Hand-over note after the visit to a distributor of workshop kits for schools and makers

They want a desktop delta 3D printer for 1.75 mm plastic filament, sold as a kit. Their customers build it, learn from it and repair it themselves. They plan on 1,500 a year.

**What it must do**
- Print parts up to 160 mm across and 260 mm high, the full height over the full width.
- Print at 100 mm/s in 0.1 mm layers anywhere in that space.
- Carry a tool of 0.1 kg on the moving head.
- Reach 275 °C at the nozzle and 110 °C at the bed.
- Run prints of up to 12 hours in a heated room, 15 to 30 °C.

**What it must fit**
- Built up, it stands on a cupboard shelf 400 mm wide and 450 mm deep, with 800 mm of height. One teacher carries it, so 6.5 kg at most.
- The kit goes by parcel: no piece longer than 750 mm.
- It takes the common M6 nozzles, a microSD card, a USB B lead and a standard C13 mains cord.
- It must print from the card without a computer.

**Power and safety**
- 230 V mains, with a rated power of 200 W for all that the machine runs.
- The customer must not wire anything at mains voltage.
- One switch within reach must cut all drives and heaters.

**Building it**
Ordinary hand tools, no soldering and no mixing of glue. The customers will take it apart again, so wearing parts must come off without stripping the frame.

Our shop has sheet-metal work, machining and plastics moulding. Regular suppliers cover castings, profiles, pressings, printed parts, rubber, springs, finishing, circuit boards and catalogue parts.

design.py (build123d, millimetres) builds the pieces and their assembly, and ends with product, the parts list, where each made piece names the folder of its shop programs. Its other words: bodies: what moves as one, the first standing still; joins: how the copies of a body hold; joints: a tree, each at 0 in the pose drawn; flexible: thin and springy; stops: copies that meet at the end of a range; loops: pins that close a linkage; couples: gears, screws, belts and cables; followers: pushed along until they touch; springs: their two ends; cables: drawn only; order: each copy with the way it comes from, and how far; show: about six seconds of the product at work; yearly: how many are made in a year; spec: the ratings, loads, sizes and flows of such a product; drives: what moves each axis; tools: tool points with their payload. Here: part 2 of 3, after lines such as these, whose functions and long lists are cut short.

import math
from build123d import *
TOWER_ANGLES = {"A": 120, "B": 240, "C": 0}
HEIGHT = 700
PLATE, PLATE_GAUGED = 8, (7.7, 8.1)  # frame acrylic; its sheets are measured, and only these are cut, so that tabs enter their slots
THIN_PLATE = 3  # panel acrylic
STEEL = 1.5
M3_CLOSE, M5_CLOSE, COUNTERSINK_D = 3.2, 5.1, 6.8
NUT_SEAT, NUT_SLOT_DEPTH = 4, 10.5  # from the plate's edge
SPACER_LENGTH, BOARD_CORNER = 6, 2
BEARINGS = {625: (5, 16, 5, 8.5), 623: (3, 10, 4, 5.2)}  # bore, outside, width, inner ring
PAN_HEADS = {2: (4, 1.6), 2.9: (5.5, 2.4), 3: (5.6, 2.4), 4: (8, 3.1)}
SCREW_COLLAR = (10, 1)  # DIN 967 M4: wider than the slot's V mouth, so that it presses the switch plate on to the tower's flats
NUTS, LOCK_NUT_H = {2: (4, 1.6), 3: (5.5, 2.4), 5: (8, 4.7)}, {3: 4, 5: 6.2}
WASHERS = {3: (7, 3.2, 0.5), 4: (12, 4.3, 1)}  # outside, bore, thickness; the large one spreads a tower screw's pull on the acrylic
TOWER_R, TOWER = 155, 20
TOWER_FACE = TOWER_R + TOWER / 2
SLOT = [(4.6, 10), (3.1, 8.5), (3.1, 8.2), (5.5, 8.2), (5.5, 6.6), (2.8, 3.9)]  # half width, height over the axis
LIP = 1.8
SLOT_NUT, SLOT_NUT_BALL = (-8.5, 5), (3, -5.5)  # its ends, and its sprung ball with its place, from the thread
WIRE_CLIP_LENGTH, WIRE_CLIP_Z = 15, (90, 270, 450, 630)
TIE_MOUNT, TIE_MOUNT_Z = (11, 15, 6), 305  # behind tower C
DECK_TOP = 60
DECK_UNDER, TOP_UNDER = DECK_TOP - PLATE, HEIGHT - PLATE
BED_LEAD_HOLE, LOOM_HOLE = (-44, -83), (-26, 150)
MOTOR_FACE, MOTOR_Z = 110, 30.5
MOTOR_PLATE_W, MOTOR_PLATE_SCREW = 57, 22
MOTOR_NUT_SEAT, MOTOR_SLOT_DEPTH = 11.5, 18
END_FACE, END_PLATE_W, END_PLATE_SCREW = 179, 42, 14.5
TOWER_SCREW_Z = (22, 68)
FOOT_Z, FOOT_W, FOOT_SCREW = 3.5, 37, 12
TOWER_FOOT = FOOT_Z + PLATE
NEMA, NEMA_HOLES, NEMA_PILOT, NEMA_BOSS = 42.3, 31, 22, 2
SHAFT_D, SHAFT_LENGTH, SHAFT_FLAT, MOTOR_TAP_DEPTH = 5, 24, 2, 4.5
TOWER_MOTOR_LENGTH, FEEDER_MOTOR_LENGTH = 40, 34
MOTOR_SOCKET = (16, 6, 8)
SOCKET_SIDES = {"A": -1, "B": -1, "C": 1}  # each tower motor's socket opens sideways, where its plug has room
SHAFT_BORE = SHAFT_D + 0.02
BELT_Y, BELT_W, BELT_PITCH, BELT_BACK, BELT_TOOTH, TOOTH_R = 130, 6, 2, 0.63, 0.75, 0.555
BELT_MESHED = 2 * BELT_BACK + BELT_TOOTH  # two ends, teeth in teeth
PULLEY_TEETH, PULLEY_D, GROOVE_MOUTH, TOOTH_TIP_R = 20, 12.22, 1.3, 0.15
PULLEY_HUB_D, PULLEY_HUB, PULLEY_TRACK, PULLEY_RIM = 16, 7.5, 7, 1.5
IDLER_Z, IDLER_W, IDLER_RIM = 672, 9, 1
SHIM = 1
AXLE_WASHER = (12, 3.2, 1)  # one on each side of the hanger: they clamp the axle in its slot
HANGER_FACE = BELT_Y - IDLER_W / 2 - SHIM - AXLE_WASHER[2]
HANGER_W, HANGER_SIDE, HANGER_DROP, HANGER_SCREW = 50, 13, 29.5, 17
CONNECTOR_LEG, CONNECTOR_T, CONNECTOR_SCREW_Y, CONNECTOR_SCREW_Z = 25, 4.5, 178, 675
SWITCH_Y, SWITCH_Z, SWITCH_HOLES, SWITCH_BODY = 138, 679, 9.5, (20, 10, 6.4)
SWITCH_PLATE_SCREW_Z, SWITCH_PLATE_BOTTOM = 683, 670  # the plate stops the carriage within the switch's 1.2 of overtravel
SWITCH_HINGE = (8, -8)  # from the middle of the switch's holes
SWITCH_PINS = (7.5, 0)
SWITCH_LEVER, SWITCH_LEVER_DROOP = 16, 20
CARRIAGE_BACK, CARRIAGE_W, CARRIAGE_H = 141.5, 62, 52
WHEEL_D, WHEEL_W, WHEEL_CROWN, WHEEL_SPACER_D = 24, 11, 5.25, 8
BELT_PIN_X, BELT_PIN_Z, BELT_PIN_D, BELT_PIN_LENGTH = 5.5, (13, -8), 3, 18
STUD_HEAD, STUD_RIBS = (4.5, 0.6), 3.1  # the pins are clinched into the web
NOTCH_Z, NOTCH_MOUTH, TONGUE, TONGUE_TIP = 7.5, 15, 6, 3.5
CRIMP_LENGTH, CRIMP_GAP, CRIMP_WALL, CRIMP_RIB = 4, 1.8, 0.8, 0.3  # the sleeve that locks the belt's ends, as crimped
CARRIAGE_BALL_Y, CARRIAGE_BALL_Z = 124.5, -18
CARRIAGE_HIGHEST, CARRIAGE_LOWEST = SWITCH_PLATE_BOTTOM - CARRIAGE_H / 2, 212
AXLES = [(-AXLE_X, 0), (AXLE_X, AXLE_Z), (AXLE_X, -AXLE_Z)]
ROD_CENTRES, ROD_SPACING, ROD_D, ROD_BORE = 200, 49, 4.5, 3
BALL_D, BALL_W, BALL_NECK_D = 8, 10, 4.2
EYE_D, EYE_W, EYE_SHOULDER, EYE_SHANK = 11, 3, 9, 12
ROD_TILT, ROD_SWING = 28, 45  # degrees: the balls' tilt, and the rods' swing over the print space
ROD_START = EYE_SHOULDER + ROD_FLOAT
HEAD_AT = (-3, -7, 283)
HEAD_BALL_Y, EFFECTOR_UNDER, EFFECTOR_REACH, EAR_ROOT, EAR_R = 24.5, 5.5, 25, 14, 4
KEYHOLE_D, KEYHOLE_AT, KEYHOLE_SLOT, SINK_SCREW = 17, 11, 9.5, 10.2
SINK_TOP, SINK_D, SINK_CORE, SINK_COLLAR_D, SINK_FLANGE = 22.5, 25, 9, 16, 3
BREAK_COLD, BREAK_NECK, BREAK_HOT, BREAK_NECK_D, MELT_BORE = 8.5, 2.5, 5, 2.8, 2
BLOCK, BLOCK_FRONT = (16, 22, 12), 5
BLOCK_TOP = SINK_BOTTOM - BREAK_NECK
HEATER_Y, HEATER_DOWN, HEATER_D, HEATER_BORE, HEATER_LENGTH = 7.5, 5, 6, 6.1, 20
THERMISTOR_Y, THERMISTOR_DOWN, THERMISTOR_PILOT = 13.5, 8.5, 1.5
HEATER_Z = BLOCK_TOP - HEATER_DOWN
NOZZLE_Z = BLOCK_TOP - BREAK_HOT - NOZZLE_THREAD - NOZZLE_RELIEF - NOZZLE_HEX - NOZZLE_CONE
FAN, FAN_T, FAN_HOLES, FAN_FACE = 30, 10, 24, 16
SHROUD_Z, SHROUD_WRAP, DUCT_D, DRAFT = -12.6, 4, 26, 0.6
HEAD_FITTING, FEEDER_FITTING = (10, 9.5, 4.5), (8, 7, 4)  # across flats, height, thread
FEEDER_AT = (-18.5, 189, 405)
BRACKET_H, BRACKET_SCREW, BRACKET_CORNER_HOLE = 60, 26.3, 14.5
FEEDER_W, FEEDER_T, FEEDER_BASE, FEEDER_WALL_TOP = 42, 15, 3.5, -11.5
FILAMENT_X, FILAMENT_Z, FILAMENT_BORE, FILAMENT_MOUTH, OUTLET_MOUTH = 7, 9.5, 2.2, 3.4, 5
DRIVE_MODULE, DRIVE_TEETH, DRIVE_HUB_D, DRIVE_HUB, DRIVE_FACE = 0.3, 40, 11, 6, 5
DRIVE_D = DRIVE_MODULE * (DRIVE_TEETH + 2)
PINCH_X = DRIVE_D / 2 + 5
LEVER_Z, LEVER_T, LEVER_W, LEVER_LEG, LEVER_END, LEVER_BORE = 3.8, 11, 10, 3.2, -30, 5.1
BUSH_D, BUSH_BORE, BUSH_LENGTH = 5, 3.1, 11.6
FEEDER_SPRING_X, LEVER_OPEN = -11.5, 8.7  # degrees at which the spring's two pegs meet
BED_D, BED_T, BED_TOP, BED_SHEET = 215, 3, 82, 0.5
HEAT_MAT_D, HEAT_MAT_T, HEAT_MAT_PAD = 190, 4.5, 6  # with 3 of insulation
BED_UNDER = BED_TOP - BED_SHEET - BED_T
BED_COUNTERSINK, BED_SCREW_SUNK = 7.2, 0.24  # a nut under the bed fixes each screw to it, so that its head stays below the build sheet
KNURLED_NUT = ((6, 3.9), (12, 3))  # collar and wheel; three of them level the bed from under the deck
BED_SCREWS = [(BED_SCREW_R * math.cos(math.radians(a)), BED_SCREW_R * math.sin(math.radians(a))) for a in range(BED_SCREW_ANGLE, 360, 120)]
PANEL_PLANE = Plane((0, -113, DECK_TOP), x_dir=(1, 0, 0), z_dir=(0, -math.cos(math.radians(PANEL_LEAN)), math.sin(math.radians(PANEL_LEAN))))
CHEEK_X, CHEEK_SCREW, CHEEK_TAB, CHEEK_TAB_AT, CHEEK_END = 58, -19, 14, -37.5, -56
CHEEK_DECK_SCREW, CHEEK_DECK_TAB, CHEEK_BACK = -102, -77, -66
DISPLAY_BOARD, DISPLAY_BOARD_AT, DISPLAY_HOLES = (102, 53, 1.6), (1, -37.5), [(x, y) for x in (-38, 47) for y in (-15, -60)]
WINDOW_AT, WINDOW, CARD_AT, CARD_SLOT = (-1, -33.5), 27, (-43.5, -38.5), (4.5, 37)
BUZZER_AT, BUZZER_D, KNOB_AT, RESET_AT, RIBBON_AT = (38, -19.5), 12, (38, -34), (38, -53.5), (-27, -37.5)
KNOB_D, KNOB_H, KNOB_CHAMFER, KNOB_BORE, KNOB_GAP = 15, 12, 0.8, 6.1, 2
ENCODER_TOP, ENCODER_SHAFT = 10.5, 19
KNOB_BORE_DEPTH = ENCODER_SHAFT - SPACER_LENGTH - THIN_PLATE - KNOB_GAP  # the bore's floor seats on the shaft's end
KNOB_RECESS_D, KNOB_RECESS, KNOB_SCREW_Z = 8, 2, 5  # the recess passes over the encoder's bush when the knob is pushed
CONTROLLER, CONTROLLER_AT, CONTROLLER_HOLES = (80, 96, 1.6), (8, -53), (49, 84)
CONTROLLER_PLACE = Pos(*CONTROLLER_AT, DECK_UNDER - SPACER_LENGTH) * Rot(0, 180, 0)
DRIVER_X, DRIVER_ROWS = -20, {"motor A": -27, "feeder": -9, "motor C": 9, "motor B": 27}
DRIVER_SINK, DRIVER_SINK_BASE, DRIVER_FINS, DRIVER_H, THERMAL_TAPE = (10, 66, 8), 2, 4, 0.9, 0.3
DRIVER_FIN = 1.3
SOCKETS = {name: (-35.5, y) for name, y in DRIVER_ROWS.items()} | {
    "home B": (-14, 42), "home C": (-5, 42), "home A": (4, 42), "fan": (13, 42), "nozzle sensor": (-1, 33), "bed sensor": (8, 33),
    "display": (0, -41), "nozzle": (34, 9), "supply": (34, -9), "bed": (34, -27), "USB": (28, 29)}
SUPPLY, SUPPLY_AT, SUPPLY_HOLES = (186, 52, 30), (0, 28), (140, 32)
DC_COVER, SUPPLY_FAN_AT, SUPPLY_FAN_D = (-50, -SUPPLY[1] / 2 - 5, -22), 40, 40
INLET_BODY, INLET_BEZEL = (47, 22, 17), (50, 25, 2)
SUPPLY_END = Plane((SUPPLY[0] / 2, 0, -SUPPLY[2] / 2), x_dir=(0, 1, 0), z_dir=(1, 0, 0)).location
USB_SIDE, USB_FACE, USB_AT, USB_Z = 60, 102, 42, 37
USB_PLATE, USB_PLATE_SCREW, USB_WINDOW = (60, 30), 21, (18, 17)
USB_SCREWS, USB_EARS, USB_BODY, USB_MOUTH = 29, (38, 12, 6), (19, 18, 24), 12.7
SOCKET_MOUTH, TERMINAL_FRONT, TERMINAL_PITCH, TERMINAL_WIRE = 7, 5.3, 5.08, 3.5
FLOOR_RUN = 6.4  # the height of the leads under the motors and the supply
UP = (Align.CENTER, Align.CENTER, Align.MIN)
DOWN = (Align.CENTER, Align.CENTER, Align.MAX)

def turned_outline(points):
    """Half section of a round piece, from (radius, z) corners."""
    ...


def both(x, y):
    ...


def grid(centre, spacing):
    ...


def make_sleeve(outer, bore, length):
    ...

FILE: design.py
def make_drive_wheel():
    root, pitch = DRIVE_D / 2 - 2.25 * DRIVE_MODULE, math.pi * DRIVE_MODULE
    with BuildPart() as wheel:
        Cylinder(DRIVE_HUB_D / 2, DRIVE_HUB, align=UP)
        with BuildSketch(Plane.XY.offset(DRIVE_HUB)):
            Circle(DRIVE_D / 2)
            with PolarLocations(0, DRIVE_TEETH):
                Polygon((root, -0.15 * pitch), (DRIVE_D / 2, -0.41 * pitch), (DRIVE_D / 2, 0.41 * pitch), (root, 0.15 * pitch), align=None, mode=Mode.SUBTRACT)
        extrude(amount=DRIVE_FACE)
        Hole(SHAFT_BORE / 2)
        with Locations(Plane((0, 0, DRIVE_HUB / 2), z_dir=(1, 0, 0))):
            Cylinder(3 / 2, DRIVE_D, align=UP, mode=Mode.SUBTRACT)  # M3 set screw
    return wheel.part


# ---------------------------------------------------------------- panel and boards

def make_knob():
    with BuildPart() as knob:
        Cylinder(KNOB_D / 2, KNOB_H, align=UP)
        chamfer(knob.edges().sort_by(Axis.Z)[-1], KNOB_CHAMFER)
        Cylinder(KNOB_BORE / 2, KNOB_BORE_DEPTH, align=UP, mode=Mode.SUBTRACT)  # 6 mm encoder shaft
        Cylinder(KNOB_RECESS_D / 2, KNOB_RECESS, align=UP, mode=Mode.SUBTRACT)
        with Locations(Plane((0, 0, KNOB_SCREW_Z), z_dir=(0, -1, 0))):
            Cylinder(3 / 2, KNOB_D, align=UP, mode=Mode.SUBTRACT)  # M3 set screw
    return knob.part


def make_board(size, holes):
    with BuildPart() as board:
        with BuildSketch():
            RectangleRounded(*size[:2], BOARD_CORNER)
            with Locations(*holes):
                Circle(M3_CLOSE / 2, mode=Mode.SUBTRACT)
        extrude(amount=size[2])
    return board.part


def on_display_board(point):
    return point[0] - DISPLAY_BOARD_AT[0], point[1] - DISPLAY_BOARD_AT[1]


def make_controller_board():
    return make_board(CONTROLLER, grid((0, 0), CONTROLLER_HOLES))


def make_display_board():
    with BuildPart() as board:
        add(make_board(DISPLAY_BOARD, [on_display_board(hole) for hole in DISPLAY_HOLES]))
        with Locations(on_display_board(KNOB_AT)):
            with GridLocations(0, 11.2, 1, 2):
                Hole(2.6 / 2)  # the EC11 encoder's lugs
    return board.part


def driver_sink_section():
    width, _, height = DRIVER_SINK
    with BuildSketch() as section:
        Rectangle(width, DRIVER_SINK_BASE, align=(Align.CENTER, Align.MIN))
        with GridLocations((width - DRIVER_FIN) / (DRIVER_FINS - 1), 0, DRIVER_FINS, 1):
            Rectangle(DRIVER_FIN, height, align=(Align.CENTER, Align.MIN))
    return section.sketch


def make_driver_sink():
    with BuildPart() as sink:
        extrude(driver_sink_section(), DRIVER_SINK[1] / 2, both=True)
    return sink.part


# ---------------------------------------------------------------- bought parts


def make_pan_screw(d, length):
    head, high = PAN_HEADS[d]
    with BuildPart() as screw:
        Cylinder(head / 2, high, align=UP)
        fillet(screw.edges().sort_by(Axis.Z)[-1], high / 2)
        Cylinder(d / 2, length, align=DOWN)
        with Locations((0, 0, high)):
            for turn in (0, 90):
                Box(head / 2, d / 5, high / 2, rotation=(0, 0, turn), align=DOWN, mode=Mode.SUBTRACT)
    return screw.part


def make_collar_screw(length):
    with BuildPart() as screw:
        add(make_pan_screw(4, length))
        Cylinder(SCREW_COLLAR[0] / 2, SCREW_COLLAR[1], align=UP)
    return screw.part


def make_socket_screw(outline, key, depth):
    with BuildPart() as screw:
        revolve(turned_outline(outline), Axis.Z)
        with BuildSketch(Plane.XY.offset(max(z for _, z in outline))):
            RegularPolygon(key / 2, 6, major_radius=False)
        extrude(amount=-depth, mode=Mode.SUBTRACT)
    return screw.part


def make_button_screw(d, length):
    head, high, key = {3: (5.7, 1.65, 2), 4: (7.6, 2.2, 2.5), 5: (9.5, 2.75, 3)}[d]
    return make_socket_screw([(0, -length), (d / 2, -length), (d / 2, 0), (head / 2, 0), (head / 2, 0.15 * high), (0.38 * head, 0.68 * high), (0.2 * head, high), (0, high)], key, high * 0.6)


def make_cap_screw(length):
    return make_socket_screw([(0, -length), (1.5, -length), (1.5, 0), (2.75, 0), (2.75, 3), (0, 3)], 2.5, 1.5)


def make_countersunk_screw(length):
    return make_socket_screw([(0, -length), (1.5, -length), (1.5, -1.86), (3.36, 0), (0, 0)], 2, 1.2)


def make_set_screw(length):
    return make_socket_screw([(0, -length), (1.15, -length), (1.5, 0.35 - length), (1.5, 0), (0, 0)], 1.5, 1.5)


def make_nut(d):
    with BuildPart() as nut:
        with BuildSketch():
            RegularPolygon(NUTS[d][0] / 2, 6, major_radius=False)
            Circle(d / 2, mode=Mode.SUBTRACT)
        extrude(amount=NUTS[d][1])
    return nut.part


def make_lock_nut(d):
    across, high = NUTS[d]
    with BuildPart() as nut:
        add(make_nut(d))
        with Locations((0, 0, high)):
            Cone(0.47 * across, 0.4 * across, LOCK_NUT_H[d] - high, align=UP)
        Hole(d / 2)
    return nut.part


def make_wing_nut():
    with BuildPart() as nut:
        Cone(3, 2.4, 3.9, align=UP)
        with BuildSketch(Plane.XZ):
            for side in (-1, 1):
                Polygon(*[(side * x, z) for x, z in ((2, 1.4), (2.8, 1.4), (5.8, 3.8), (7.5, 6.2), (7, 7.4), (5.1, 7.8), (3.4, 6), (2, 3.9))][::side], align=None)
        extrude(amount=0.6, both=True)
        Hole(3 / 2)
    return nut.part


def make_knurled_nut():
    (collar_d, collar), (wheel_d, wheel) = KNURLED_NUT
    with BuildPart() as nut:
        Cylinder(collar_d / 2, collar, align=UP)
        with Locations((0, 0, collar)):
            Cylinder(wheel_d / 2, wheel, align=UP)
        Hole(3 / 2)
    return nut.part


def make_hex_bolt(length):
    with BuildPart() as bolt:
        with BuildSketch():
            RegularPolygon(NUTS[3][0] / 2, 6, major_radius=False)
        extrude(amount=2)
        Cylinder(3 / 2, length, align=DOWN)
    return bolt.part


def make_stud():
    """Its head bears on z = 0, and its ribs bite into the sheet."""
    with BuildPart() as stud:
        Cylinder(BELT_PIN_D / 2, BELT_PIN_LENGTH, align=UP)
        chamfer(stud.edges().sort_by(Axis.Z)[-1], 0.35)
        Cylinder(STUD_RIBS / 2, STEEL, align=UP)
        Cylinder(STUD_HEAD[0] / 2, STUD_HEAD[1], align=DOWN)
    return stud.part


def make_belt_crimp():
    """Its end bears on z = 0, across the slit. Its three staggered ribs force the meshed ends into a wave, which locks them."""
    with BuildPart() as sleeve:
        with BuildSketch():
            RectangleRounded(BELT_W + 2 * CRIMP_WALL, CRIMP_GAP + 2 * CRIMP_WALL, CRIMP_WALL)
            Rectangle(BELT_W, CRIMP_GAP, mode=Mode.SUBTRACT)
        extrude(amount=CRIMP_LENGTH)
        with Locations(*[(0, side * CRIMP_GAP / 2, CRIMP_LENGTH * at) for side, at in ((1, 1 / 6), (-1, 1 / 2), (1, 5 / 6))]):
            Cylinder(CRIMP_RIB, BELT_W, rotation=(0, 90, 0))
    return sleeve.part


def slot_filler():
    """Section of what slides in the tower's slot; y = 0 bears under the lips, and +y points out of the slot."""
    half = [(2.9, 1), (2.9, 0), (4.9, 0), (4.9, -1.6), (3.3, -3.2)]
    with BuildSketch() as section:
        Polygon(*[(-x, y) for x, y in half], *reversed(half), align=None)
    return section.sketch


def make_slot_nut():
    """Its sprung ball bears on the slot's floor, and keeps it where it is put."""
    ball, ball_at = SLOT_NUT_BALL
    with BuildPart() as nut:
        extrude(Pos(0, 0, SLOT_NUT[0]) * slot_filler(), SLOT_NUT[1] - SLOT_NUT[0], dir=(0, 0, 1))
        with Locations((0, SLOT[-1][1] - TOWER / 2 + LIP + ball / 2, ball_at)):
            Sphere(ball / 2)
        with Locations(Plane.XZ):
            Hole(4 / 2)
    return nut.part


def make_wire_clip():
    """A length of slot cover; y = 0 bears under the lips, and +y points out of the slot."""
    half = [(4.1, 1.4), (3.05, 0.35), (3.05, 0), (3.4, -0.05), (2.9, -2), (2.4, -2), (2.4, 0.7)]
    with BuildPart() as clip:
        with BuildSketch():
            Polygon(*[(-x, y) for x, y in half], *reversed(half), align=None)
        extrude(amount=WIRE_CLIP_LENGTH / 2, both=True)
    return clip.part


def make_tie_mount():
    with BuildPart() as mount:
        Box(*TIE_MOUNT, align=UP)
        with Locations((0, 0, TIE_MOUNT[2])):
            CounterBoreHole(4.3 / 2, 8.4 / 2, TIE_MOUNT[2] - STEEL)
        with Locations((0, 0, TIE_MOUNT[2] - 1.4)):
            Box(TIE_MOUNT[0], 4, 1.3, mode=Mode.SUBTRACT)  # the tie's way
    return mount.part


def make_corner_connector():
    """Inner L connector of the 20 series; its top lies on z = 0."""
    lip = TOWER_FACE - LIP
    with BuildPart() as connector:
        extrude(slot_filler(), -CONNECTOR_LEG)
        Box(5.8, LIP + 1, CONNECTOR_T, align=(Align.CENTER, Align.MIN, Align.MAX))
        with Locations((0, LIP + 0.5, 0)):
            Box(9.5, CONNECTOR_LEG - LIP - 3.7, CONNECTOR_T, align=(Align.CENTER, Align.MIN, Align.MAX))
        with Locations((0, CONNECTOR_SCREW_Y - lip), Plane.XZ.shift_origin((0, 0, CONNECTOR_SCREW_Z - TOP_UNDER))):
            Hole(3 / 2)
    return connector.part


def make_inner_ring(number):
    bore, _, width, ring = BEARINGS[number]
    return make_sleeve(ring, bore, width)


def make_outer_ring(number):
    """With the balls and the two sunk shields."""
    _, outside, width, ring = BEARINGS[number]
    r, land, shield = outside / 2, outside * 0.42, ring / 2 + 0.1
    with BuildPart() as outer:
        revolve(turned_outline([(shield, 0.3), (land, 0.3), (land, 0), (r, 0), (r, width), (land, width), (land, width - 0.3), (shield, width - 0.3)]), Axis.Z)
    return outer.part


def make_motor(length):
    """Stator and end caps; the face lies on z = 0."""
    cap = 9
    with BuildPart() as motor:
        for top, depth, corner in ((0, cap, 4), (-cap, length - 2 * cap, 6), (cap - length, cap, 4)):
            with BuildSketch(Plane.XY.offset(top)) as section:
                Rectangle(NEMA, NEMA)
                chamfer(section.vertices(), corner)
            extrude(amount=-depth)
        Cylinder(NEMA_PILOT / 2, NEMA_BOSS, align=UP)
        with Locations((0, -NEMA / 2, -length)):
            Box(*MOTOR_SOCKET, align=(Align.CENTER, Align.MAX, Align.MIN))
        Hole(SHAFT_D / 2 + 0.02)
        with Locations((0, 0, -cap)):
            Cylinder(11.2, length - 2 * cap, align=DOWN, mode=Mode.SUBTRACT)
        with GridLocations(NEMA_HOLES, NEMA_HOLES, 2, 2):
            Cylinder(3 / 2, MOTOR_TAP_DEPTH, align=DOWN, mode=Mode.SUBTRACT)
    return motor.part


def make_rotor(length):
    with BuildPart() as rotor:
        with Locations((0, 0, SHAFT_LENGTH)):
            Cylinder(SHAFT_D / 2, SHAFT_LENGTH + length - 1, align=DOWN)
        with Locations((0, 0, -9.05)):
            Cylinder(11, length - 18.1, align=DOWN)
        with Locations((SHAFT_FLAT, 0, NEMA_BOSS + 1)):
            Box(1, SHAFT_D, SHAFT_LENGTH, align=(Align.MIN, Align.CENTER, Align.MIN), mode=Mode.SUBTRACT)
    return rotor.part


def make_rod_end():
    """The eye lies across x; its shank points to +z."""
    with BuildPart() as end:
        Cylinder(EYE_D / 2, EYE_W, rotation=(0, 90, 0))
        shank = ROD_BORE / 2 - 0.05
        revolve(turned_outline([(0, 4), (EYE_W / 2, 4), (EYE_W / 2, 6.5), (ROD_D / 2, EYE_SHOULDER - 0.5), (ROD_D / 2, EYE_SHOULDER), (shank, EYE_SHOULDER),
                                (shank, EYE_SHOULDER + EYE_SHANK), (0, EYE_SHOULDER + EYE_SHANK)]), Axis.Z)
        Sphere(BALL_D / 2 + 0.02, mode=Mode.SUBTRACT)
    return end.part


def make_rod_ball():
    with BuildPart() as ball:
        Sphere(BALL_D / 2)
        Cylinder(BALL_NECK_D / 2, BALL_W)
        Hole(3.05 / 2)
    return ball.part


def make_switch():
    """Its back lies on z = 0, with the middle of its holes at the origin and the terminals up."""
    with BuildPart() as switch:
        with Locations((0, -2)):
            Box(*SWITCH_BODY, align=UP)
        with Locations(*[(x, 5, SWITCH_BODY[2] / 2) for x in (*SWITCH_PINS, -SWITCH_PINS[0])]):
            Box(0.5, 5, 2.5)
        with Locations(*[(*SWITCH_HINGE, z) for z in (0.4, SWITCH_BODY[2] - 0.4)]):
            Box(3, 3, 0.8)
        with Locations(SWITCH_HINGE):
            Cylinder(0.4, SWITCH_BODY[2], align=UP)
        with Locations(*both(SWITCH_HOLES / 2, 0)):
            Hole(2.2 / 2)
    return switch.part


def make_switch_lever():
    """Its hinge is the z axis."""
    with BuildPart() as lever:
        with BuildSketch():
            Circle(0.8)
            with Locations(Rot(0, 0, SWITCH_LEVER_DROOP)):
                with Locations((-SWITCH_LEVER / 2, -0.55)):
                    Rectangle(SWITCH_LEVER, 0.5)
                with Locations((1 - SWITCH_LEVER, -2.4)):
                    Circle(2.2)  # roller
            Circle(0.43, mode=Mode.SUBTRACT)
        extrude(amount=2.35, both=True)
    return lever.part


def make_fitting(across, high, thread_length):
    with BuildPart() as fitting:
        with BuildSketch():
            RegularPolygon(across / 2, 6, major_radius=False)
        extrude(amount=high * 0.7)
        Cylinder(across / 2 - 0.2, high, align=UP)
        Cylinder(6 / 2, thread_length, align=DOWN)
        revolve(turned_outline([(0, -thread_length), (2.1, -thread_length), (2.1, high - 3), (3.5, high - 3), (3.5, high - 2), (3.05, high - 2), (3.05, high), (0, high)]), Axis.Z, mode=Mode.SUBTRACT)
    return fitting.part


def make_collet():
    with BuildPart() as collet:
        revolve(turned_outline([(2.1, -2.95), (3.45, -2.95), (3.45, -2.05), (3, -2.05), (3, 1.5), (5, 1.5), (5, 3), (4.5, 3.5), (2.1, 3.5)]), Axis.Z)
    return collet.part


def make_fan():
    with BuildPart() as fan:
        with BuildSketch():
            RectangleRounded(FAN, FAN, 3)
            Circle(FAN / 2 - 1, mode=Mode.SUBTRACT)
            with GridLocations(FAN_HOLES, FAN_HOLES, 2, 2):
                Circle(M3_CLOSE / 2, mode=Mode.SUBTRACT)
        extrude(amount=FAN_T)
        Cylinder(8, FAN_T - 0.5, align=UP)
        with PolarLocations(11, 4):
            Box(7, 1.5, 1.2, align=UP)
        with Locations((0, 0, 5.5)):
            with PolarLocations(10.2, 7):
                Box(5.6, 7.5, 0.7, rotation=(40, 0, 0))
    return fan.part


def make_heater():
    with BuildPart() as heater:
        Cylinder(HEATER_D / 2, HEATER_LENGTH, align=UP)
    return heater.part


def make_thermistor():
    with BuildPart() as sensor:
        with BuildSketch():
            RegularPolygon(2, 6, major_radius=False)
        extrude(amount=3)
        Cylinder(3 / 2, 6, align=DOWN)
    return sensor.part


def make_heat_mat():
    """Its top lies on z = 0; the leads leave a pad over the deck's hole."""
    with BuildPart() as mat:
        Cylinder(HEAT_MAT_D / 2, HEAT_MAT_T, align=DOWN)
        with Locations(BED_LEAD_HOLE):
            Box(12, 8, HEAT_MAT_PAD, align=DOWN)
    return mat.part


def make_supply():
    """Its top lies on z = 0. Its fan draws from below, and blows out of the left end and the back, toward the base's open sides."""
    length, width, height = SUPPLY
    with BuildPart() as supply:
        Box(*SUPPLY, align=DOWN)
        with Locations(DC_COVER):
            Box(20, 10, 12)
        with GridLocations(*SUPPLY_HOLES, 2, 2):
            Cylinder(3 / 2, 7, align=DOWN, mode=Mode.SUBTRACT)
        with Locations(SUPPLY_END):
            Box(*INLET_BODY, align=DOWN, mode=Mode.SUBTRACT)
        with BuildSketch(Plane.XY.offset(-height).shift_origin((SUPPLY_FAN_AT, 0, -height))):  # the fan's guard
            for step in range(0, 24, 8):
                Circle((SUPPLY_FAN_D - step) / 2)
                Circle((SUPPLY_FAN_D - step) / 2 - 3, mode=Mode.SUBTRACT)
            for turn in (45, -45):
                Rectangle(SUPPLY_FAN_D, 2, rotation=turn, mode=Mode.SUBTRACT)
        extrude(amount=1.5, mode=Mode.SUBTRACT)
        for face in (Plane((-length / 2, 0, -height / 2), x_dir=(0, 1, 0), z_dir=(1, 0, 0)), Plane((-length / 3, width / 2, -height / 2), x_dir=(1, 0, 0), z_dir=(0, -1, 0))):
            with BuildSketch(face):  # vents
                with GridLocations(5, 0, 9, 1):
                    SlotOverall(height - 8, 3, rotation=90)
            extrude(amount=1.5, mode=Mode.SUBTRACT)
    return supply.part


def make_inlet():
    """IEC 60320 C14, in the supply's right end; the bezel's back lies on z = 0."""
    face = INLET_BEZEL[2]
    with BuildPart() as inlet:
        Box(*INLET_BODY, align=DOWN)
        with BuildSketch():
            RectangleRounded(*INLET_BEZEL[:2], 2)
        extrude(amount=face)
        with Locations((10, 0, face)):
            Box(24.5, 16.5, 17, align=DOWN, mode=Mode.SUBTRACT)
        with Locations((3, -2, face - 17), (17, -2, face - 17), (10, 2, face - 17)):
            Box(2, 4, 13, align=UP)
        with Locations((-7, 0, face)):
            Box(6, 20, 0.8, align=UP)  # fuse drawer
        with Locations((-17, 0, face)):
            Box(10, 17, 2.5, align=UP)  # rocker
    return inlet.part


def make_usb_socket():
    """USB B, for a panel; its face lies on z = 0."""
    with BuildPart() as socket:
        Box(*USB_BODY, align=DOWN)
        with BuildSketch():
            SlotOverall(*USB_EARS[:2])
        extrude(amount=-USB_EARS[2])
        with Locations(*both(USB_SCREWS / 2, 0)):
            Hole(3 / 2)
        with BuildSketch():
            Rectangle(8.45, 7.8)
            Rectangle(5.6, 3.2, mode=Mode.SUBTRACT)
        extrude(amount=-8.9, mode=Mode.SUBTRACT)
    return socket.part


def make_block(*size):
    with BuildPart() as block:
        Box(*size, align=UP)
    return block.part


def make_encoder():
    with BuildPart() as encoder:
        Box(12, 12, 6.5, align=UP)
        Cylinder(3.5, ENCODER_TOP, align=UP)
        with Locations((0, 0, 2)):
            Cylinder(3.03, ENCODER_TOP, align=UP, mode=Mode.SUBTRACT)
    return encoder.part


def make_encoder_shaft():
    with BuildPart() as shaft:
        with Locations((0, 0, 2)):
            Cylinder(3, ENCODER_SHAFT - 2, align=UP)
        with Locations((0, -1.5, ENCODER_TOP + 1)):
            Box(6, 3, ENCODER_SHAFT, align=(Align.CENTER, Align.MAX, Align.MIN), mode=Mode.SUBTRACT)
    return shaft.part

def make_buzzer():
    with BuildPart() as buzzer:
        Cylinder(BUZZER_D / 2, 9.5, align=UP)
        with Locations((0, 0, 9.5)):
            Hole(1, 2)
    return buzzer.part


def make_reset_button():
    with BuildPart() as button:
        Box(6, 6, 3.5, align=UP)
        Cylinder(1.75, 9.5, align=UP)
    return button.part


def make_card_socket():
    with BuildPart() as socket:
        Box(CARD_SLOT[0] - 0.7, CARD_SLOT[1] - 1, SPACER_LENGTH + THIN_PLATE, align=UP)
        with Locations((-0.5, 0, 1)):
            Box(1.1, 11.4, 12, align=UP, mode=Mode.SUBTRACT)  # microSD
    return socket.part


# ---------------------------------------------------------------- placing and order of assembly

X, Y, Z = Vector(1, 0, 0), Vector(0, 1, 0), Vector(0, 0, 1)
WORLD = Location()
places, bodies, joins, order = {}, {"frame": []}, [], []
joints, loops, couples, followers, stops, drives, springs = [], [], [], [], [], [], []


def point(frame, *p):
    return (frame * Pos(*p)).position


def way_in(frame, way):
    return point(frame, way) - frame.position


def along(origin, way, x_dir=None):
    return Plane(origin, x_dir=x_dir, z_dir=way).location


def place(piece, location, body="frame"):
    places.setdefault(piece, []).append(location)
    name = f"{piece}-{len(places[piece])}"
    bodies.setdefault(body, []).append(name)
    return name


def move(steps, names, frame, way, travel):
    steps.append({"put": list(names), "from": way_in(frame, way), "travel": travel})


def fit(steps, piece, frame, location, way=Z, travel=20, body="frame"):
    name = place(piece, frame * location, body)
    move(steps, [name], frame, way, travel)
    return name


def thread_on(steps, piece, frame, origin, way, body="frame", travel=30, x_dir=None):
    """A screw, nut, washer or spacer whose own z points along the way that it comes from."""
    return fit(steps, piece, frame, along(origin, way, x_dir), way, travel, body)


def bring(steps, name, group, frame, way, travel):
    order.append({"group": name, "steps": group})
    move(steps, ["@" + name], frame, way, travel)


def trap_nut(steps, frame, edge, inward, side, seat=NUT_SEAT):
    """An M3 nut pushed into a plate's pocket from the side."""
    fit(steps, "Nut M3", frame, along(Vector(edge) + inward * seat, inward, side), side, 10)


def hinge(name, on, frame, origin, way, **more):
    joints.append({"name": name, "type": "hinge", "on": on, "moves": name, "at": point(frame, origin), "axis": way_in(frame, way), **more})


def bearing(steps, number, frame, origin, way, fixed, turning):
    """Returns the outer ring."""
    rings = [place(f"Bearing {number} {ring}", frame * along(origin, way), body) for ring, body in (("inner", fixed), ("outer", turning))]
    move(steps, rings, frame, way, 15)
    return rings[1]


def wheel_on_bearings(piece, number, shim, frame, centre, fixed, turning):
    steps, centre = [], Vector(centre)
    wheel = thread_on(steps, piece, frame, centre, Y, turning)
    joins.append([bearing(steps, number, frame, centre - Y * SHIM / 2, -Y, fixed, turning), wheel, "press"])
    thread_on(steps, shim, frame, centre - Y * SHIM / 2, Y, fixed)
    joins.append([bearing(steps, number, frame, centre + Y * SHIM / 2, Y, fixed, turning), wheel, "press"])
    hinge(turning, fixed, frame, centre, Y)
    return wheel, steps


def facing_in(y, z=0):
    """A plate that stands across the radius, with its back at y."""
    return Pos(0, y, z) * Plane.XZ.location


FRAMES = {t: Rot(0, 0, angle) for t, angle in TOWER_ANGLES.items()}
HEAD = Pos(*HEAD_AT)
WING_WAYS = {t: way_in(frame, Vector(0, 1, rise)) for (t, frame), rise in zip(FRAMES.items(), (-0.2, 0.7, 2))}  # as the wing nuts come tight
FEEDER = along(FEEDER_AT, -X, -Y)
FEEDER_SHAFT = FEEDER * Pos(0, 0, -STEEL) * Rot(0, 0, -90)
PANEL = PANEL_PLANE.location
SUPPLY_PLACE = Pos(*SUPPLY_AT, DECK_UNDER - SPACER_LENGTH)
USB = Rot(0, 0, USB_SIDE) * Pos(USB_AT, 0, 0)
DISPLAY = PANEL * Pos(0, 0, -THIN_PLATE - SPACER_LENGTH)  # the display board's front
SWITCH = along((-TOWER / 2 - THIN_PLATE - SWITCH_BODY[2], SWITCH_Y, SWITCH_Z), X, Y)


def carriage_height(t, head=HEAD_AT):
    """Where the rods' length puts carriage t for this place of the head."""
    span = point(FRAMES[t], 0, CARRIAGE_BALL_Y - HEAD_BALL_Y, 0) - Vector(head[:2])
    return head[2] + math.sqrt(ROD_CENTRES ** 2 - span.length ** 2) - CARRIAGE_BALL_Z


def tower_motor(t):
    return FRAMES[t] * along((0, MOTOR_FACE, MOTOR_Z), Y, -Z * SOCKET_SIDES[t])


def build_deck():
    fit(order, "Deck", WORLD, Pos(0, 0, DECK_UNDER))


def build_corner(t):
    frame, steps, body = FRAMES[t], [], f"motor {t}"
    fit(steps, "Motor plate", frame, facing_in(MOTOR_FACE + PLATE))
    shaft = frame * along((0, MOTOR_FACE, MOTOR_Z), Y, -X)
    motor = [place("Tower motor", tower_motor(t)), place("Tower rotor", shaft, body)]
    move(steps, motor, frame, -Y, 35)
    for x, y in grid((0, 0), (NEMA_HOLES, NEMA_HOLES)):
        thread_on(steps, "Button screw M3x12", shaft, (x, y, PLATE), Z)  # an L key reaches these beside the tower
    hub = shaft * Pos(0, 0, BELT_Y - MOTOR_FACE - PULLEY_HUB - PULLEY_TRACK / 2)
    pulley = fit(steps, "Pulley", hub, WORLD, body=body)
    for way, tip in ((X, SHAFT_FLAT), (Y, SHAFT_D / 2)):
        thread_on(steps, "Set screw M3x5", hub, way * (tip + 5) + Z * PULLEY_HUB / 2, way, body, 10)  # with threadlocker
    hinge(body, "frame", frame, (0, MOTOR_FACE, MOTOR_Z), Y)
    fit(steps, "Foot plate", frame, Pos(0, (MOTOR_FACE + END_FACE) / 2, FOOT_Z), Y)
    fit(steps, "End plate", frame, facing_in(END_FACE), Y)
    for x, z in both(FOOT_SCREW, FOOT_Z + PLATE / 2):
        trap_nut(steps, frame, (x, END_FACE - PLATE, z), -Y, Z)
        thread_on(steps, "Screw M3x16", frame, (x, END_FACE, z), Y)
    bring(order, f"corner {t}", steps, frame, -Z, 40)
    for x, y in both(MOTOR_PLATE_SCREW, MOTOR_FACE + PLATE / 2):
        trap_nut(order, frame, (x, y, DECK_UNDER), -Z, Y, MOTOR_NUT_SEAT)
        thread_on(order, "Screw M3x25", frame, (x, y, DECK_TOP), Z)
    for x, y in both(END_PLATE_SCREW, END_FACE - PLATE / 2):
        trap_nut(order, frame, (x, y, DECK_UNDER), -Z, Y)
        thread_on(order, "Screw M3x16", frame, (x, y, DECK_TOP), Z)
    return motor, pulley


def build_controller():
    steps, face = [], CONTROLLER[2]
    board = fit(steps, "Controller board", CONTROLLER_PLACE, WORLD)
    chips = [fit(steps, "Stepper driver", CONTROLLER_PLACE, Pos(DRIVER_X, y, face)) for y in DRIVER_ROWS.values()]
    tape = fit(steps, "Thermal tape", CONTROLLER_PLACE, Pos(DRIVER_X, 0, face + DRIVER_H))
    sink = fit(steps, "Driver sink", CONTROLLER_PLACE, Pos(DRIVER_X, 0, face + DRIVER_H + THERMAL_TAPE) * Rot(90, 0, 0))
    joins.extend([[chip, board, "solder"] for chip in chips] + [[tape, chip, "glue"] for chip in chips] + [[sink, tape, "glue"]])
    holes = grid(CONTROLLER_AT, CONTROLLER_HOLES)
    for x, y in holes:
        thread_on(order, "Spacer M3", WORLD, (x, y, DECK_UNDER), -Z)
    bring(order, "controller", steps, WORLD, -Z, 60)
    for x, y in holes:
        thread_on(order, "Screw M3x20", WORLD, (x, y, DECK_UNDER - SPACER_LENGTH - face), -Z)
        thread_on(order, "Nut M3", WORLD, (x, y, DECK_TOP), Z)


def build_supply():
    holes = grid(SUPPLY_AT, SUPPLY_HOLES)
    for x, y in holes:
        thread_on(order, "Spacer M3", WORLD, (x, y, DECK_UNDER), -Z)
    move(order, [place("Supply", SUPPLY_PLACE), place("Mains inlet", SUPPLY_PLACE * SUPPLY_END)], WORLD, -Z, 60)
    for x, y in holes:
        thread_on(order, "Screw M3x20", WORLD, (x, y, DECK_TOP), Z)


def build_usb():
    steps = []
    fit(steps, "USB plate", USB, facing_in(USB_FACE, DECK_UNDER))
    fit(steps, "USB socket", USB, along((0, USB_FACE - PLATE, USB_Z), Y, -X), -Y)
    for x, z in both(USB_SCREWS / 2, USB_Z):
        thread_on(steps, "Screw M3x14", USB, (x, USB_FACE, z), Y)
    bring(order, "USB", steps, USB, -Z, 60)
    for x, y in both(USB_PLATE_SCREW, USB_FACE - PLATE / 2):
        trap_nut(order, USB, (x, y, DECK_UNDER), -Z, Y)
        thread_on(order, "Screw M3x16", USB, (x, y, DECK_TOP), Z)


def build_panel():
    for x, y in both(CHEEK_X, CHEEK_DECK_SCREW):
        fit(order, "Panel cheek", WORLD, along((x - PLATE / 2, 0, 0), X, Y), -Z, 70)
        trap_nut(order, WORLD, (x, y, DECK_UNDER), -Z, X * math.copysign(1, x))
        thread_on(order, "Screw M3x16", WORLD, (x, y, DECK_TOP), Z)
    parts, steps = [], []
    board = fit(parts, "Display board", DISPLAY, Pos(*DISPLAY_BOARD_AT, -DISPLAY_BOARD[2]))
    for piece, at in (("Display", WINDOW_AT), ("Card socket", CARD_AT), ("Buzzer", BUZZER_AT), ("Reset button", RESET_AT)):
        joins.append([fit(parts, piece, DISPLAY, Pos(*at)), board, "solder"])
    encoder = [place("Encoder", DISPLAY * Pos(*KNOB_AT)), place("Encoder shaft", DISPLAY * Pos(*KNOB_AT), "knob")]
    move(parts, encoder, DISPLAY, Z, 20)
    joins.append([encoder[0], board, "solder"])
    fit(steps, "Panel", PANEL, Pos(0, 0, -THIN_PLATE))
    for x, y in DISPLAY_HOLES:
        thread_on(steps, "Screw M3x14", PANEL, (x, y, 0), Z)
        thread_on(steps, "Spacer M3", PANEL, (x, y, -THIN_PLATE), -Z)
    bring(steps, "display board", parts, PANEL, -Z, 30)
    for x, y in DISPLAY_HOLES:
        thread_on(steps, "Nut M3", DISPLAY, (x, y, -DISPLAY_BOARD[2]), -Z)
    fit(steps, "Knob", PANEL, Pos(*KNOB_AT, KNOB_GAP), body="knob")
    thread_on(steps, "Set screw M3x5", PANEL, (KNOB_AT[0], KNOB_AT[1] - 1.5 - 5, KNOB_GAP + KNOB_SCREW_Z), -Y, "knob", 10)
    hinge("knob", "frame", PANEL, (*KNOB_AT, 0), Z, holds_by=encoder)
    bring(order, "panel", steps, PANEL, Z, 40)
    for x, y in both(CHEEK_X, CHEEK_SCREW):
        trap_nut(order, PANEL, (x, y, -THIN_PLATE), -Z, X * math.copysign(1, x))
        thread_on(order, "Screw M3x12", PANEL, (x, y, 0), Z)


def build_tower(t):
    frame, steps = FRAMES[t], []
    tower = fit(steps, "Tower", frame, Pos(0, TOWER_R, TOWER_FOOT))
    for z in reversed(TOWER_SCREW_Z):
        fit(steps, "Slot nut", frame, Pos(0, TOWER_FACE - LIP, z), -Z, z)
    bring(order, f"tower {t}", steps, frame, Z, 80)
    for z in TOWER_SCREW_Z:
        fit(order, "Spacer M4", frame, along((0, TOWER_FACE, z), Y), X, 30)
        thread_on(order, "Washer M4", frame, (0, END_FACE, z), Y)
        thread_on(order, "Screw M4x20", frame, (0, END_FACE + WASHERS[4][2], z), Y)
    return tower


def build_feeder():
    steps, half = [], NEMA_HOLES / 2
    heights = [FEEDER_AT[2] + side * BRACKET_SCREW for side in (-1, 1)]
    for z in (TIE_MOUNT_Z, *heights):
        fit(order, "Slot nut", WORLD, Pos(0, TOWER_FACE - LIP, z), Z, HEIGHT - z)
    fit(steps, "Feeder bracket", WORLD, along((0, TOWER_FACE, FEEDER_AT[2]), Y, -X))
    motor = [place("Feeder motor", FEEDER_SHAFT), place("Feeder rotor", FEEDER_SHAFT, "feeder")]
    move(steps, motor, FEEDER, -Z, 65)
    hub = STEEL + FILAMENT_Z - DRIVE_HUB - DRIVE_FACE / 2
    wheel = fit(steps, "Drive wheel", FEEDER_SHAFT, Pos(0, 0, hub), travel=30, body="feeder")
    thread_on(steps, "Set screw M3x4", FEEDER_SHAFT, (SHAFT_FLAT + 4, 0, hub + DRIVE_HUB / 2), X, "feeder", 10)  # with threadlocker
    hinge("feeder", "frame", FEEDER, (0, 0, 0), Z)
    drives.append({"joint": "feeder", "by": motor, "rated": 0.17, "peak": 0.19, "speed": 650})
    fit(steps, "Feeder body", FEEDER, WORLD, travel=30)
    for x, y in both(half, -half):
        thread_on(steps, "Screw M3x20", FEEDER, (x, y, FEEDER_T), Z)
    thread_on(steps, "Countersunk screw M3x8", FEEDER, (-half, half, FEEDER_BASE), Z)
    thread_on(steps, "Feeder fitting", FEEDER, (FILAMENT_X, -FEEDER_W / 2, FILAMENT_Z), -Y)
    low, high = Vector(FEEDER_SPRING_X, FEEDER_WALL_TOP, FILAMENT_Z), Vector(FEEDER_SPRING_X, half - LEVER_W / 2, FILAMENT_Z)
    thread_on(steps, "Lever bush", FEEDER, low, Y)
    peg = thread_on(steps, "Cap screw M3x16", FEEDER, low + Y * BUSH_LENGTH, Y)
    spring = thread_on(steps, "Feeder spring", FEEDER, low, Y)
    springs.append({"copy": spring, "from": ["frame", point(FEEDER, low)], "to": ["lever", point(FEEDER, high)]})
    parts, pinch = [], Vector(PINCH_X, 0, LEVER_Z + LEVER_LEG)
    fit(parts, "Feeder lever", FEEDER, Pos(0, 0, LEVER_Z), body="lever")
    lever_peg = thread_on(parts, "Cap screw M3x6", FEEDER, high, -Y, "lever")
    thread_on(parts, "Shim 3", FEEDER, pinch, Z, "lever")
    roller = bearing(parts, 623, FEEDER, pinch + Z * SHIM, Z, "lever", "pinch roller")
    thread_on(parts, "Screw M3x8", FEEDER, pinch + Z * (SHIM + BEARINGS[623][2]), Z, "lever")
    bring(steps, "lever", parts, FEEDER, Y, 35)
    thread_on(steps, "Lever bush", FEEDER, (half, half, FEEDER_BASE), Z)
    thread_on(steps, "Screw M3x20", FEEDER, (half, half, FEEDER_BASE + BUSH_LENGTH), Z)
    hinge("lever", "frame", FEEDER, (half, half, 0), Z, range=[0, LEVER_OPEN], holds_by="hand")
    hinge("pinch roller", "lever", FEEDER, pinch, Z)
    stops.append({"joint": "lever", "at": 0, "between": [roller, wheel]})  # with no filament
    stops.append({"joint": "lever", "at": LEVER_OPEN, "between": [lever_peg, peg]})
    bring(order, "feeder", steps, WORLD, Y, 30)
    thread_on(order, "Tie mount", WORLD, (0, TOWER_FACE, TIE_MOUNT_Z), Y, x_dir=X)
    for z in (TIE_MOUNT_Z, *heights):
        thread_on(order, "Button screw M4x6", WORLD, (0, TOWER_FACE + STEEL, z), Y, travel=60)


def build_carriage(t, tower):
    frame, steps, body = FRAMES[t] * Pos(0, 0, carriage_height(t)), [], f"carriage {t}"
    front = CARRIAGE_BACK - STEEL
    carriage = fit(steps, "Carriage", frame, facing_in(CARRIAGE_BACK), body=body)
    for z in BELT_PIN_Z:
        joins.append([fit(steps, "Belt pin", frame, along((BELT_PIN_X, CARRIAGE_BACK, z), -Y), Y, 25, body), carriage, "press"])
    for k, (x, z) in enumerate(AXLES, 1):
        name = f"wheel {t}{k}"
        thread_on(steps, "Wheel spacer", frame, (x, CARRIAGE_BACK, z), Y, body)
        wheel, parts = wheel_on_bearings("Wheel", 625, "Shim 5", frame, (x, TOWER_R, z), body, name)
        bring(steps, name, parts, frame, Y, 20)
        thread_on(steps, "Button screw M5x30", frame, (x, TOWER_R + WHEEL_W / 2, z), Y, body)
        thread_on(steps, "Shim 5", frame, (x, front, z), -Y, body)
        thread_on(steps, "Lock nut M5", frame, (x, front - SHIM, z), -Y, body)
        couples.append({"follows": name, "drive": f"tower {t}", "friction": True, "between": [wheel, tower]})
    bring(order, body, steps, frame, Z, HEIGHT + 40 - carriage_height(t))
    # A carriage reaches its ends only while the other two go with it; the range is given for each alone
    joints.append({"name": f"tower {t}", "type": "slide", "on": "frame", "moves": body, "at": point(frame, 0, TOWER_R, 0), "axis": Z,
                   "range": [round(z - carriage_height(t), 2) for z in (CARRIAGE_LOWEST, CARRIAGE_HIGHEST)]})
    return carriage


def build_switch(t, tower, carriage):
    frame, steps, body = FRAMES[t], [], f"switch {t}"
    own, depth = frame * SWITCH, SWITCH_BODY[2]
    fit(order, "Slot nut", frame, Pos(LIP - TOWER / 2, TOWER_R, SWITCH_PLATE_SCREW_Z) * Rot(0, 0, 90), Z, 25)
    plate = fit(steps, "Switch plate", own, Pos(0, 0, depth))
    switch = [place("Home switch", own), place("Switch lever", own * Pos(*SWITCH_HINGE, depth / 2), body)]
    move(steps, switch, own, -Z, 15)
    for x, y in both(SWITCH_HOLES / 2, 0):
        thread_on(steps, "Screw M2x12", own, (x, y, depth + THIN_PLATE), Z)
        thread_on(steps, "Nut M2", own, (x, y, 0), -Z)
    bring(order, body, steps, frame, -X, 25)
    thread_on(order, "Screw M4x8", frame, (-TOWER / 2 - THIN_PLATE, TOWER_R, SWITCH_PLATE_SCREW_Z), -X)  # 0.5 N m
    hinge(body, "frame", own, (*SWITCH_HINGE, 0), Z, range=[-SWITCH_LEVER_DROOP, 0])
    followers.append({"joint": body, "between": [switch[1], carriage], "toward": 1})  # the carriage's flag lifts its roller
    stops.append({"joint": f"tower {t}", "at": round(CARRIAGE_HIGHEST - carriage_height(t), 2), "between": [carriage, plate]})
    for z in WIRE_CLIP_Z:
        joins.append([fit(order, "Wire clip", frame, Pos(0, TOWER_R - TOWER / 2 + LIP, z) * Rot(0, 0, 180), -Y, 10), tower, "snap"])
    fit(order, "Corner connector", frame, Pos(0, TOWER_FACE - LIP, TOP_UNDER), Z, 35)
    thread_on(order, "Screw M3x14", frame, (0, TOWER_R + SLOT[-1][1] + 14, CONNECTOR_SCREW_Z), Y)


def build_top():
    steps, idlers = [], {}
    fit(steps, "Top plate", WORLD, Pos(0, 0, TOP_UNDER))
    for t, frame in FRAMES.items():
        fit(steps, "Idler hanger", frame, facing_in(HANGER_FACE, TOP_UNDER), -Z)
        for x, y in both(HANGER_SCREW, HANGER_FACE - PLATE / 2):
            trap_nut(steps, frame, (x, y, TOP_UNDER), -Z, Y, 7)
            thread_on(steps, "Screw M3x20", frame, (x, y, HEIGHT), Z)
        thread_on(steps, "Axle washer", frame, (0, HANGER_FACE - PLATE, IDLER_Z), -Y)
        thread_on(steps, "Button screw M3x25", frame, (0, HANGER_FACE - PLATE - AXLE_WASHER[2], IDLER_Z), -Y)
        thread_on(steps, "Axle washer", frame, (0, HANGER_FACE, IDLER_Z), Y)
        thread_on(steps, "Shim 3", frame, (0, HANGER_FACE + AXLE_WASHER[2], IDLER_Z), Y)
        idlers[t], parts = wheel_on_bearings("Idler", 623, "Shim 3", frame, (0, BELT_Y, IDLER_Z), "frame", f"idler {t}")
        bring(steps, f"idler {t}", parts, frame, Y, 25)
        thread_on(steps, "Lock nut M3", frame, (0, BELT_Y + IDLER_W / 2, IDLER_Z), Y)  # drawn tight once the idler has been lifted to tension the belt
    bring(order, "top", steps, WORLD, Z, 45)
    for frame in FRAMES.values():
        thread_on(order, "Button screw M5x16", frame, (0, TOWER_R, HEIGHT), Z)
        thread_on(order, "Screw M3x14", frame, (0, CONNECTOR_SCREW_Y, HEIGHT), Z)
    return idlers


def build_bed():
    steps = []
    bed = fit(steps, "Bed", WORLD, Pos(0, 0, BED_UNDER))
    for x, y in BED_SCREWS:
        spring = thread_on(order, "Bed spring", WORLD, (x, y, DECK_TOP), Z)
        springs.append({"copy": spring, "from": ["frame", [x, y, DECK_TOP]], "to": ["frame", [x, y, BED_UNDER]]})
        joins.append([bed, spring, "rests"])  # the levelling nuts also draw it down on them
        thread_on(steps, "Countersunk screw M3x40", WORLD, (x, y, BED_UNDER + BED_T - BED_SCREW_SUNK), Z, travel=45)
        thread_on(steps, "Nut M3", WORLD, (x, y, BED_UNDER), -Z, travel=45)  # with threadlocker; it also centres the spring
    joins.append([fit(steps, "Heat mat", WORLD, Pos(0, 0, BED_UNDER), -Z, 50), bed, "glue"])
    bring(order, "bed", steps, WORLD, Z, 50)
    for x, y in BED_SCREWS:
        thread_on(order, "Washer M3", WORLD, (x, y, DECK_UNDER), -Z, travel=15)
        thread_on(order, "Levelling nut", WORLD, (x, y, DECK_UNDER - WASHERS[3][2]), -Z, travel=15)
    joins.append([fit(order, "Build sheet", WORLD, Pos(0, 0, BED_UNDER + BED_T)), bed, "glue"])  # last, since it covers the screws' heads


def build_head():
    """The rods go on to the bare effector, while their nuts are in the open; the head is then hung in from above."""
    steps, parts, body = [], [], "head"
    fit(steps, "Effector", HEAD, Pos(0, 0, EFFECTOR_UNDER), body=body)
    pins = [build_rod(steps, t, f"rod {t}{k}", side) for t in FRAMES for k, side in enumerate((-1, 1), 1)]
    sink = place("Heat sink", HEAD, body)
    steps.append({"put": [sink], "path": [[0, KEYHOLE_AT, 0], [0, 0, -35]]})
    for x, y in both(SINK_SCREW, 0):
        thread_on(steps, "Screw M2x5", HEAD, (x, y, EFFECTOR_UNDER + STEEL), Z, body)
    thread_on(steps, "Heat break", HEAD, (0, 0, BLOCK_TOP - BREAK_HOT), Z, body)
    steps[-1]["from"] = -Z
    fit(parts, "Heater block", HEAD, Pos(0, 0, BLOCK_TOP), body=body)
    thread_on(parts, "Thermistor", HEAD, (BLOCK[0] / 2, THERMISTOR_Y, BLOCK_TOP - THERMISTOR_DOWN), X, body)
    thread_on(parts, "Heater", HEAD, (-BLOCK[0] / 2, HEATER_Y, HEATER_Z), X, body)
    thread_on(parts, "Set screw M3x4", HEAD, (0, HEATER_Y, HEATER_Z - HEATER_D / 2 - 4), -Z, body, 10)
    bring(steps, "heater block", parts, HEAD, -Z, 15)
    fit(steps, "Nozzle", HEAD, Pos(0, 0, NOZZLE_Z), -Z, body=body)  # tightened hot against the break's end, which seals the melt and locks the block
    fitting = [place("Head fitting", HEAD * Pos(0, 0, SINK_TOP), body), place("Collet", HEAD * Pos(0, 0, SINK_TOP + HEAD_FITTING[1]), body)]
    move(steps, fitting, HEAD, Z, 15)
    shroud = fit(steps, "Shroud", HEAD, Pos(0, 0, SHROUD_Z), Y, 45, body)
    joins.append([shroud, sink, "snap"])
    fan = HEAD * along((0, FAN_FACE, SHROUD_Z), Y, X)
    fit(steps, "Fan", fan, WORLD, body=body)
    for x, y in grid((0, 0), (FAN_HOLES, FAN_HOLES)):
        thread_on(steps, "Tapping screw 2.9x16", fan, (x, y, FAN_T), Z, body)
    bring(order, "head", steps, WORLD, Z, HEIGHT - HEAD_AT[2] - NOZZLE_Z)
    for t, high, pin in pins:
        carriage = f"carriage {t}"
        bolt = place("Hex bolt M3x20", along(high - pin * BALL_W / 2, -pin), carriage)  # held by its flats from the carriage's open side
        order.append({"put": [bolt], "path": [-pin * 21, way_in(FRAMES[t], -Y * 125), Z * 260]})
        thread_on(order, "Nut M3", WORLD, high + pin * (BALL_W / 2 + STEEL), pin, carriage, 15)
        thread_on(order, "Wing nut", WORLD, high + pin * (BALL_W / 2 + STEEL + NUTS[3][1]), pin, carriage, 15, WING_WAYS[t])  # jams the nut


def build_rod(head, t, body, side):
    """Gives its tower, its upper ball's place and the way of that ball's pin."""
    frame, carriage, steps = FRAMES[t], f"carriage {t}", []
    pin = way_in(frame, X * side)
    low = point(HEAD * frame, side * ROD_SPACING / 2, HEAD_BALL_Y, 0)
    high = point(frame, side * ROD_SPACING / 2, CARRIAGE_BALL_Y, carriage_height(t) + CARRIAGE_BALL_Z)
    rise = (high - low).normalized()
    across = (pin - rise * pin.dot(rise)).normalized()
    rod = fit(steps, "Rod", WORLD, along(low + rise * ROD_START, rise, across), body=body)
    for centre, way, holder in ((low, rise, "head"), (high, -rise, carriage)):
        end = [place("Rod end", along(centre, way, across), body), place("Rod ball", along(centre, pin), holder)]
        move(steps, end, WORLD, -way, 25)
        joins.append([end[0], rod, "glue"])
    bring(head, body, steps, WORLD, Z, 30)
    thread_on(head, "Screw M3x14", WORLD, low + pin * BALL_W / 2, pin, "head", 60)
    thread_on(head, "Nut M3", WORLD, low - pin * (BALL_W / 2 + STEEL), -pin, "head", 10, way_in(frame, Y))  # with threadlocker
    # An eye swings about its pin until it meets something, and tilts across it; the ranges are those of the print space
    swing, tilt = [-ROD_SWING, ROD_SWING], [-ROD_TILT, ROD_TILT]
    joints.append({"name": body, "type": "ball", "on": carriage, "moves": body, "at": high, "axis": rise, "range": {"tilt": swing, "lean": swing, "turn": tilt}})
    if body == "rod A1":
        joints.append({"name": "head", "type": "ball", "on": body, "moves": "head", "at": low, "axis": pin, "range": {"tilt": tilt, "lean": tilt, "turn": swing}})
    else:
        loops.append({"between": [body, "head"], "type": "ball", "at": low, "axis": pin})
    return t, high, pin


def build_belt(t, motor, pulley, idler, carriage):
    frame = FRAMES[t]
    # One open belt is drawn as its run, which stands still, and its two ends, which go with the carriage
    belt = place("Belt", frame * facing_in(BELT_Y, MOTOR_Z))
    bight = place("Belt bight", frame * facing_in(BELT_Y, carriage_height(t)), f"carriage {t}")
    order.append({"put": [belt, bight], "in_place": "threaded"})
    joins.append([bight, carriage, "tie"])  # wound round the tongue, and pinched in its slits
    slit = (CARRIAGE_W / 2, BELT_Y, carriage_height(t) + NOTCH_Z + (TONGUE + BELT_MESHED) / 2)
    sleeve = place("Belt crimp", frame * along(slit, X, Y), f"carriage {t}")
    order.append({"put": [sleeve], "along": bight})  # slid up to the flange and crimped, with the tails pulled taut and the idler at the foot of its slot
    joins.append([sleeve, bight, "crimp"])
    couples.append({"follows": f"motor {t}", "drive": f"tower {t}", "ratio": -360 / (PULLEY_TEETH * BELT_PITCH), "between": [pulley, bight], "belt": belt})
    couples.append({"follows": f"idler {t}", "drive": f"motor {t}", "between": [idler, pulley], "belt": belt})
    drives.append({"joint": f"tower {t}", "by": motor, "rated": 40, "peak": 44, "speed": 255})  # 0.28 N m in microsteps at 1.07 A, on a pitch radius of 6.37


# ---------------------------------------------------------------- cables

# Mains, 110 or 220 V: the cord plugs into the supply itself, whose C14 inlet has a switch and a 4 A fuse in the live core, and earths its case.
#   That switch is the stop: it cuts all drives and heaters. There are no brakes and no encoders on the axes.
# 12 V, 16.7 A: supply to the controller's terminal in 2.5 mm2.
#   Behind the 15 A fuse: heat mat, 9.2 A, switched by Q1, in 1.5 mm2.
#   Behind the 10 A fuse: nozzle heater, 3.3 A, switched by Q2, and fan, 0.1 A, always on, both in the head's loom;
#   the fan's lead has the only PH plug (2 A), so that the XH plugs of the switches and thermistors can't go onto 12 V;
#   four A4988 drivers, 1.07 A peak to motors A, B and C and 0.89 A to the feeder, each by a four-core lead with XH plugs (3 A).
# 5 V, 0.5 A from the AP63205 step-down converter: processor, drivers' logic, USB, and the panel by a 14-core ribbon.
#   Inputs: three home switches, by pairs in the towers' inner slots; thermistors of the nozzle (in the loom) and of the bed.
#   USB: a lead with an angled plug runs from the controller to a socket in the base's left side; a TVS array on the controller guards its data lines.
cables = []


def cable(d, colour, start, way, end, moving=0):
    """start, end: (point, heading). The first `moving` points go with the head."""
    points = [Vector(p) for p in (start[0], *way, end[0])]
    between = [(b - a).normalized() + (c - b).normalized() for a, b, c in zip(points, points[1:], points[2:])]
    headings = [Vector(start[1]), *between, Vector(end[1])]
    cables.append({"d": d, "finish": f"{colour} plastic",
                   "through": [["head" if k < moving else "frame", p, h.normalized()] for k, (p, h) in enumerate(zip(points, headings))]})


def leaving(frame, at, way):
    return point(frame, at), way_in(frame, way)


def plug(name, mouth=SOCKET_MOUTH, aside=0):
    return leaving(CONTROLLER_PLACE, (SOCKETS[name][0] + aside, SOCKETS[name][1], CONTROLLER[2] + mouth), -Z)


def terminal(name, side):
    return leaving(CONTROLLER_PLACE, (SOCKETS[name][0] + TERMINAL_FRONT, SOCKETS[name][1] + side * TERMINAL_PITCH / 2, CONTROLLER[2] + TERMINAL_WIRE), -X)


def motor_socket(motor, length):
    return leaving(motor, (0, -NEMA / 2 - MOTOR_SOCKET[1], MOTOR_SOCKET[2] / 2 - length), -Y)


def wire_supply():
    for colour, side in (("red", -1), ("black", 1)):
        end = terminal("supply", side)
        cable(3, colour, leaving(SUPPLY_PLACE, Vector(DC_COVER) + (4 + 2.5 * side, -5, 0), -Y), [(-38 + 2 * side, -34, 19), end[0] + (-10, 11, -19), end[0] + (-11, 1, -8)], end)


def wire_usb():
    mouth = leaving(CONTROLLER_PLACE, (SOCKETS["USB"][0] + USB_MOUTH, SOCKETS["USB"][1], CONTROLLER[2] + 5.5), X)
    cable(4, "black", mouth, [(-51, -22, 35), (-62, -14, 22), (-68, 1, 10), (-66, 30, 8), (-55, 58, 10)], leaving(USB, (0, USB_FACE - PLATE - USB_BODY[2] + 5, USB_Z - USB_BODY[1] / 2), Z))


def wire_bed():
    pad = Vector(*BED_LEAD_HOLE, BED_UNDER - HEAT_MAT_PAD)
    for side in (-1, 1):
        cable(2.6, "red", (pad + (0, 1.5 * side + 1, 0), -Z), [pad + (0, 1.5 * side + 1, -19)], terminal("bed", side))
        lead, apart = pad + (2.8 * side, -2.6, 0), Vector(side, -0.6 * side, 0)
        way = [lead - Z * 21, *(Vector(p) + apart for p in ((-44, -86, 33), (-28, -72, 16), (-6, -32, 18)))]
        cable(1.4, "#e8b41e", (lead, -Z), way, plug("bed sensor", aside=-1.2 * side))


def wire_towers():
    motor_drop = [(36, 74, 27), (40, 72, 19), (38, 67, 10), (34, 59, FLOOR_RUN)]  # from the socket's mouth down to the table
    motor_ways = {"A": [(-20, -47, FLOOR_RUN), (0, -54, FLOOR_RUN), (24, -68, 8), (40, -78, 19)], "B": [(58, -2, 8), (46, -16, 17)], "C": [(32, 35, 9), (37, -8, 12), (42, -36, 19)]}
    switch_ways = {"A": [(-30, 2, 4), (-6, -7, 12)], "B": [(42, 2, 4), (27, -7, 14)], "C": [(22, 20, 4), (15, -3, 14)]}
    for (t, frame), side in zip(FRAMES.items(), (1, -1, 1)):
        drop = [point(frame, SOCKET_SIDES[t] * x, y, z) for x, y, z in motor_drop]
        cable(3.4, "black", motor_socket(tower_motor(t), TOWER_MOTOR_LENGTH), drop + motor_ways[t], plug(f"motor {t}"))
        for colour, pin, x in zip(("red", "black"), SWITCH_PINS, (-0.8, 0.8)):
            slot = TOWER_R - TOWER / 2 + 3
            way = [(-9, SWITCH_Y + pin / 2 + 1.5, 690), (x - 1, slot - 4, 686), (x, slot, 677), (x, slot, 660), (x, slot, 45), (x, slot, 30), (x + 3 * side, slot - 7, 18),
                   (20 * side, 133 + x, 14.5), (33 * side + x, 116, 8), (33 * side + x, 80, 4)]
            cable(1.3, colour, leaving(frame * SWITCH, (pin, 7, SWITCH_BODY[2] / 2), Y + Z),
                  [point(frame, p) for p in way] + [Vector(p) + (x, x, 0) for p in switch_ways[t]], plug(f"home {t}", aside=1.5 * x))
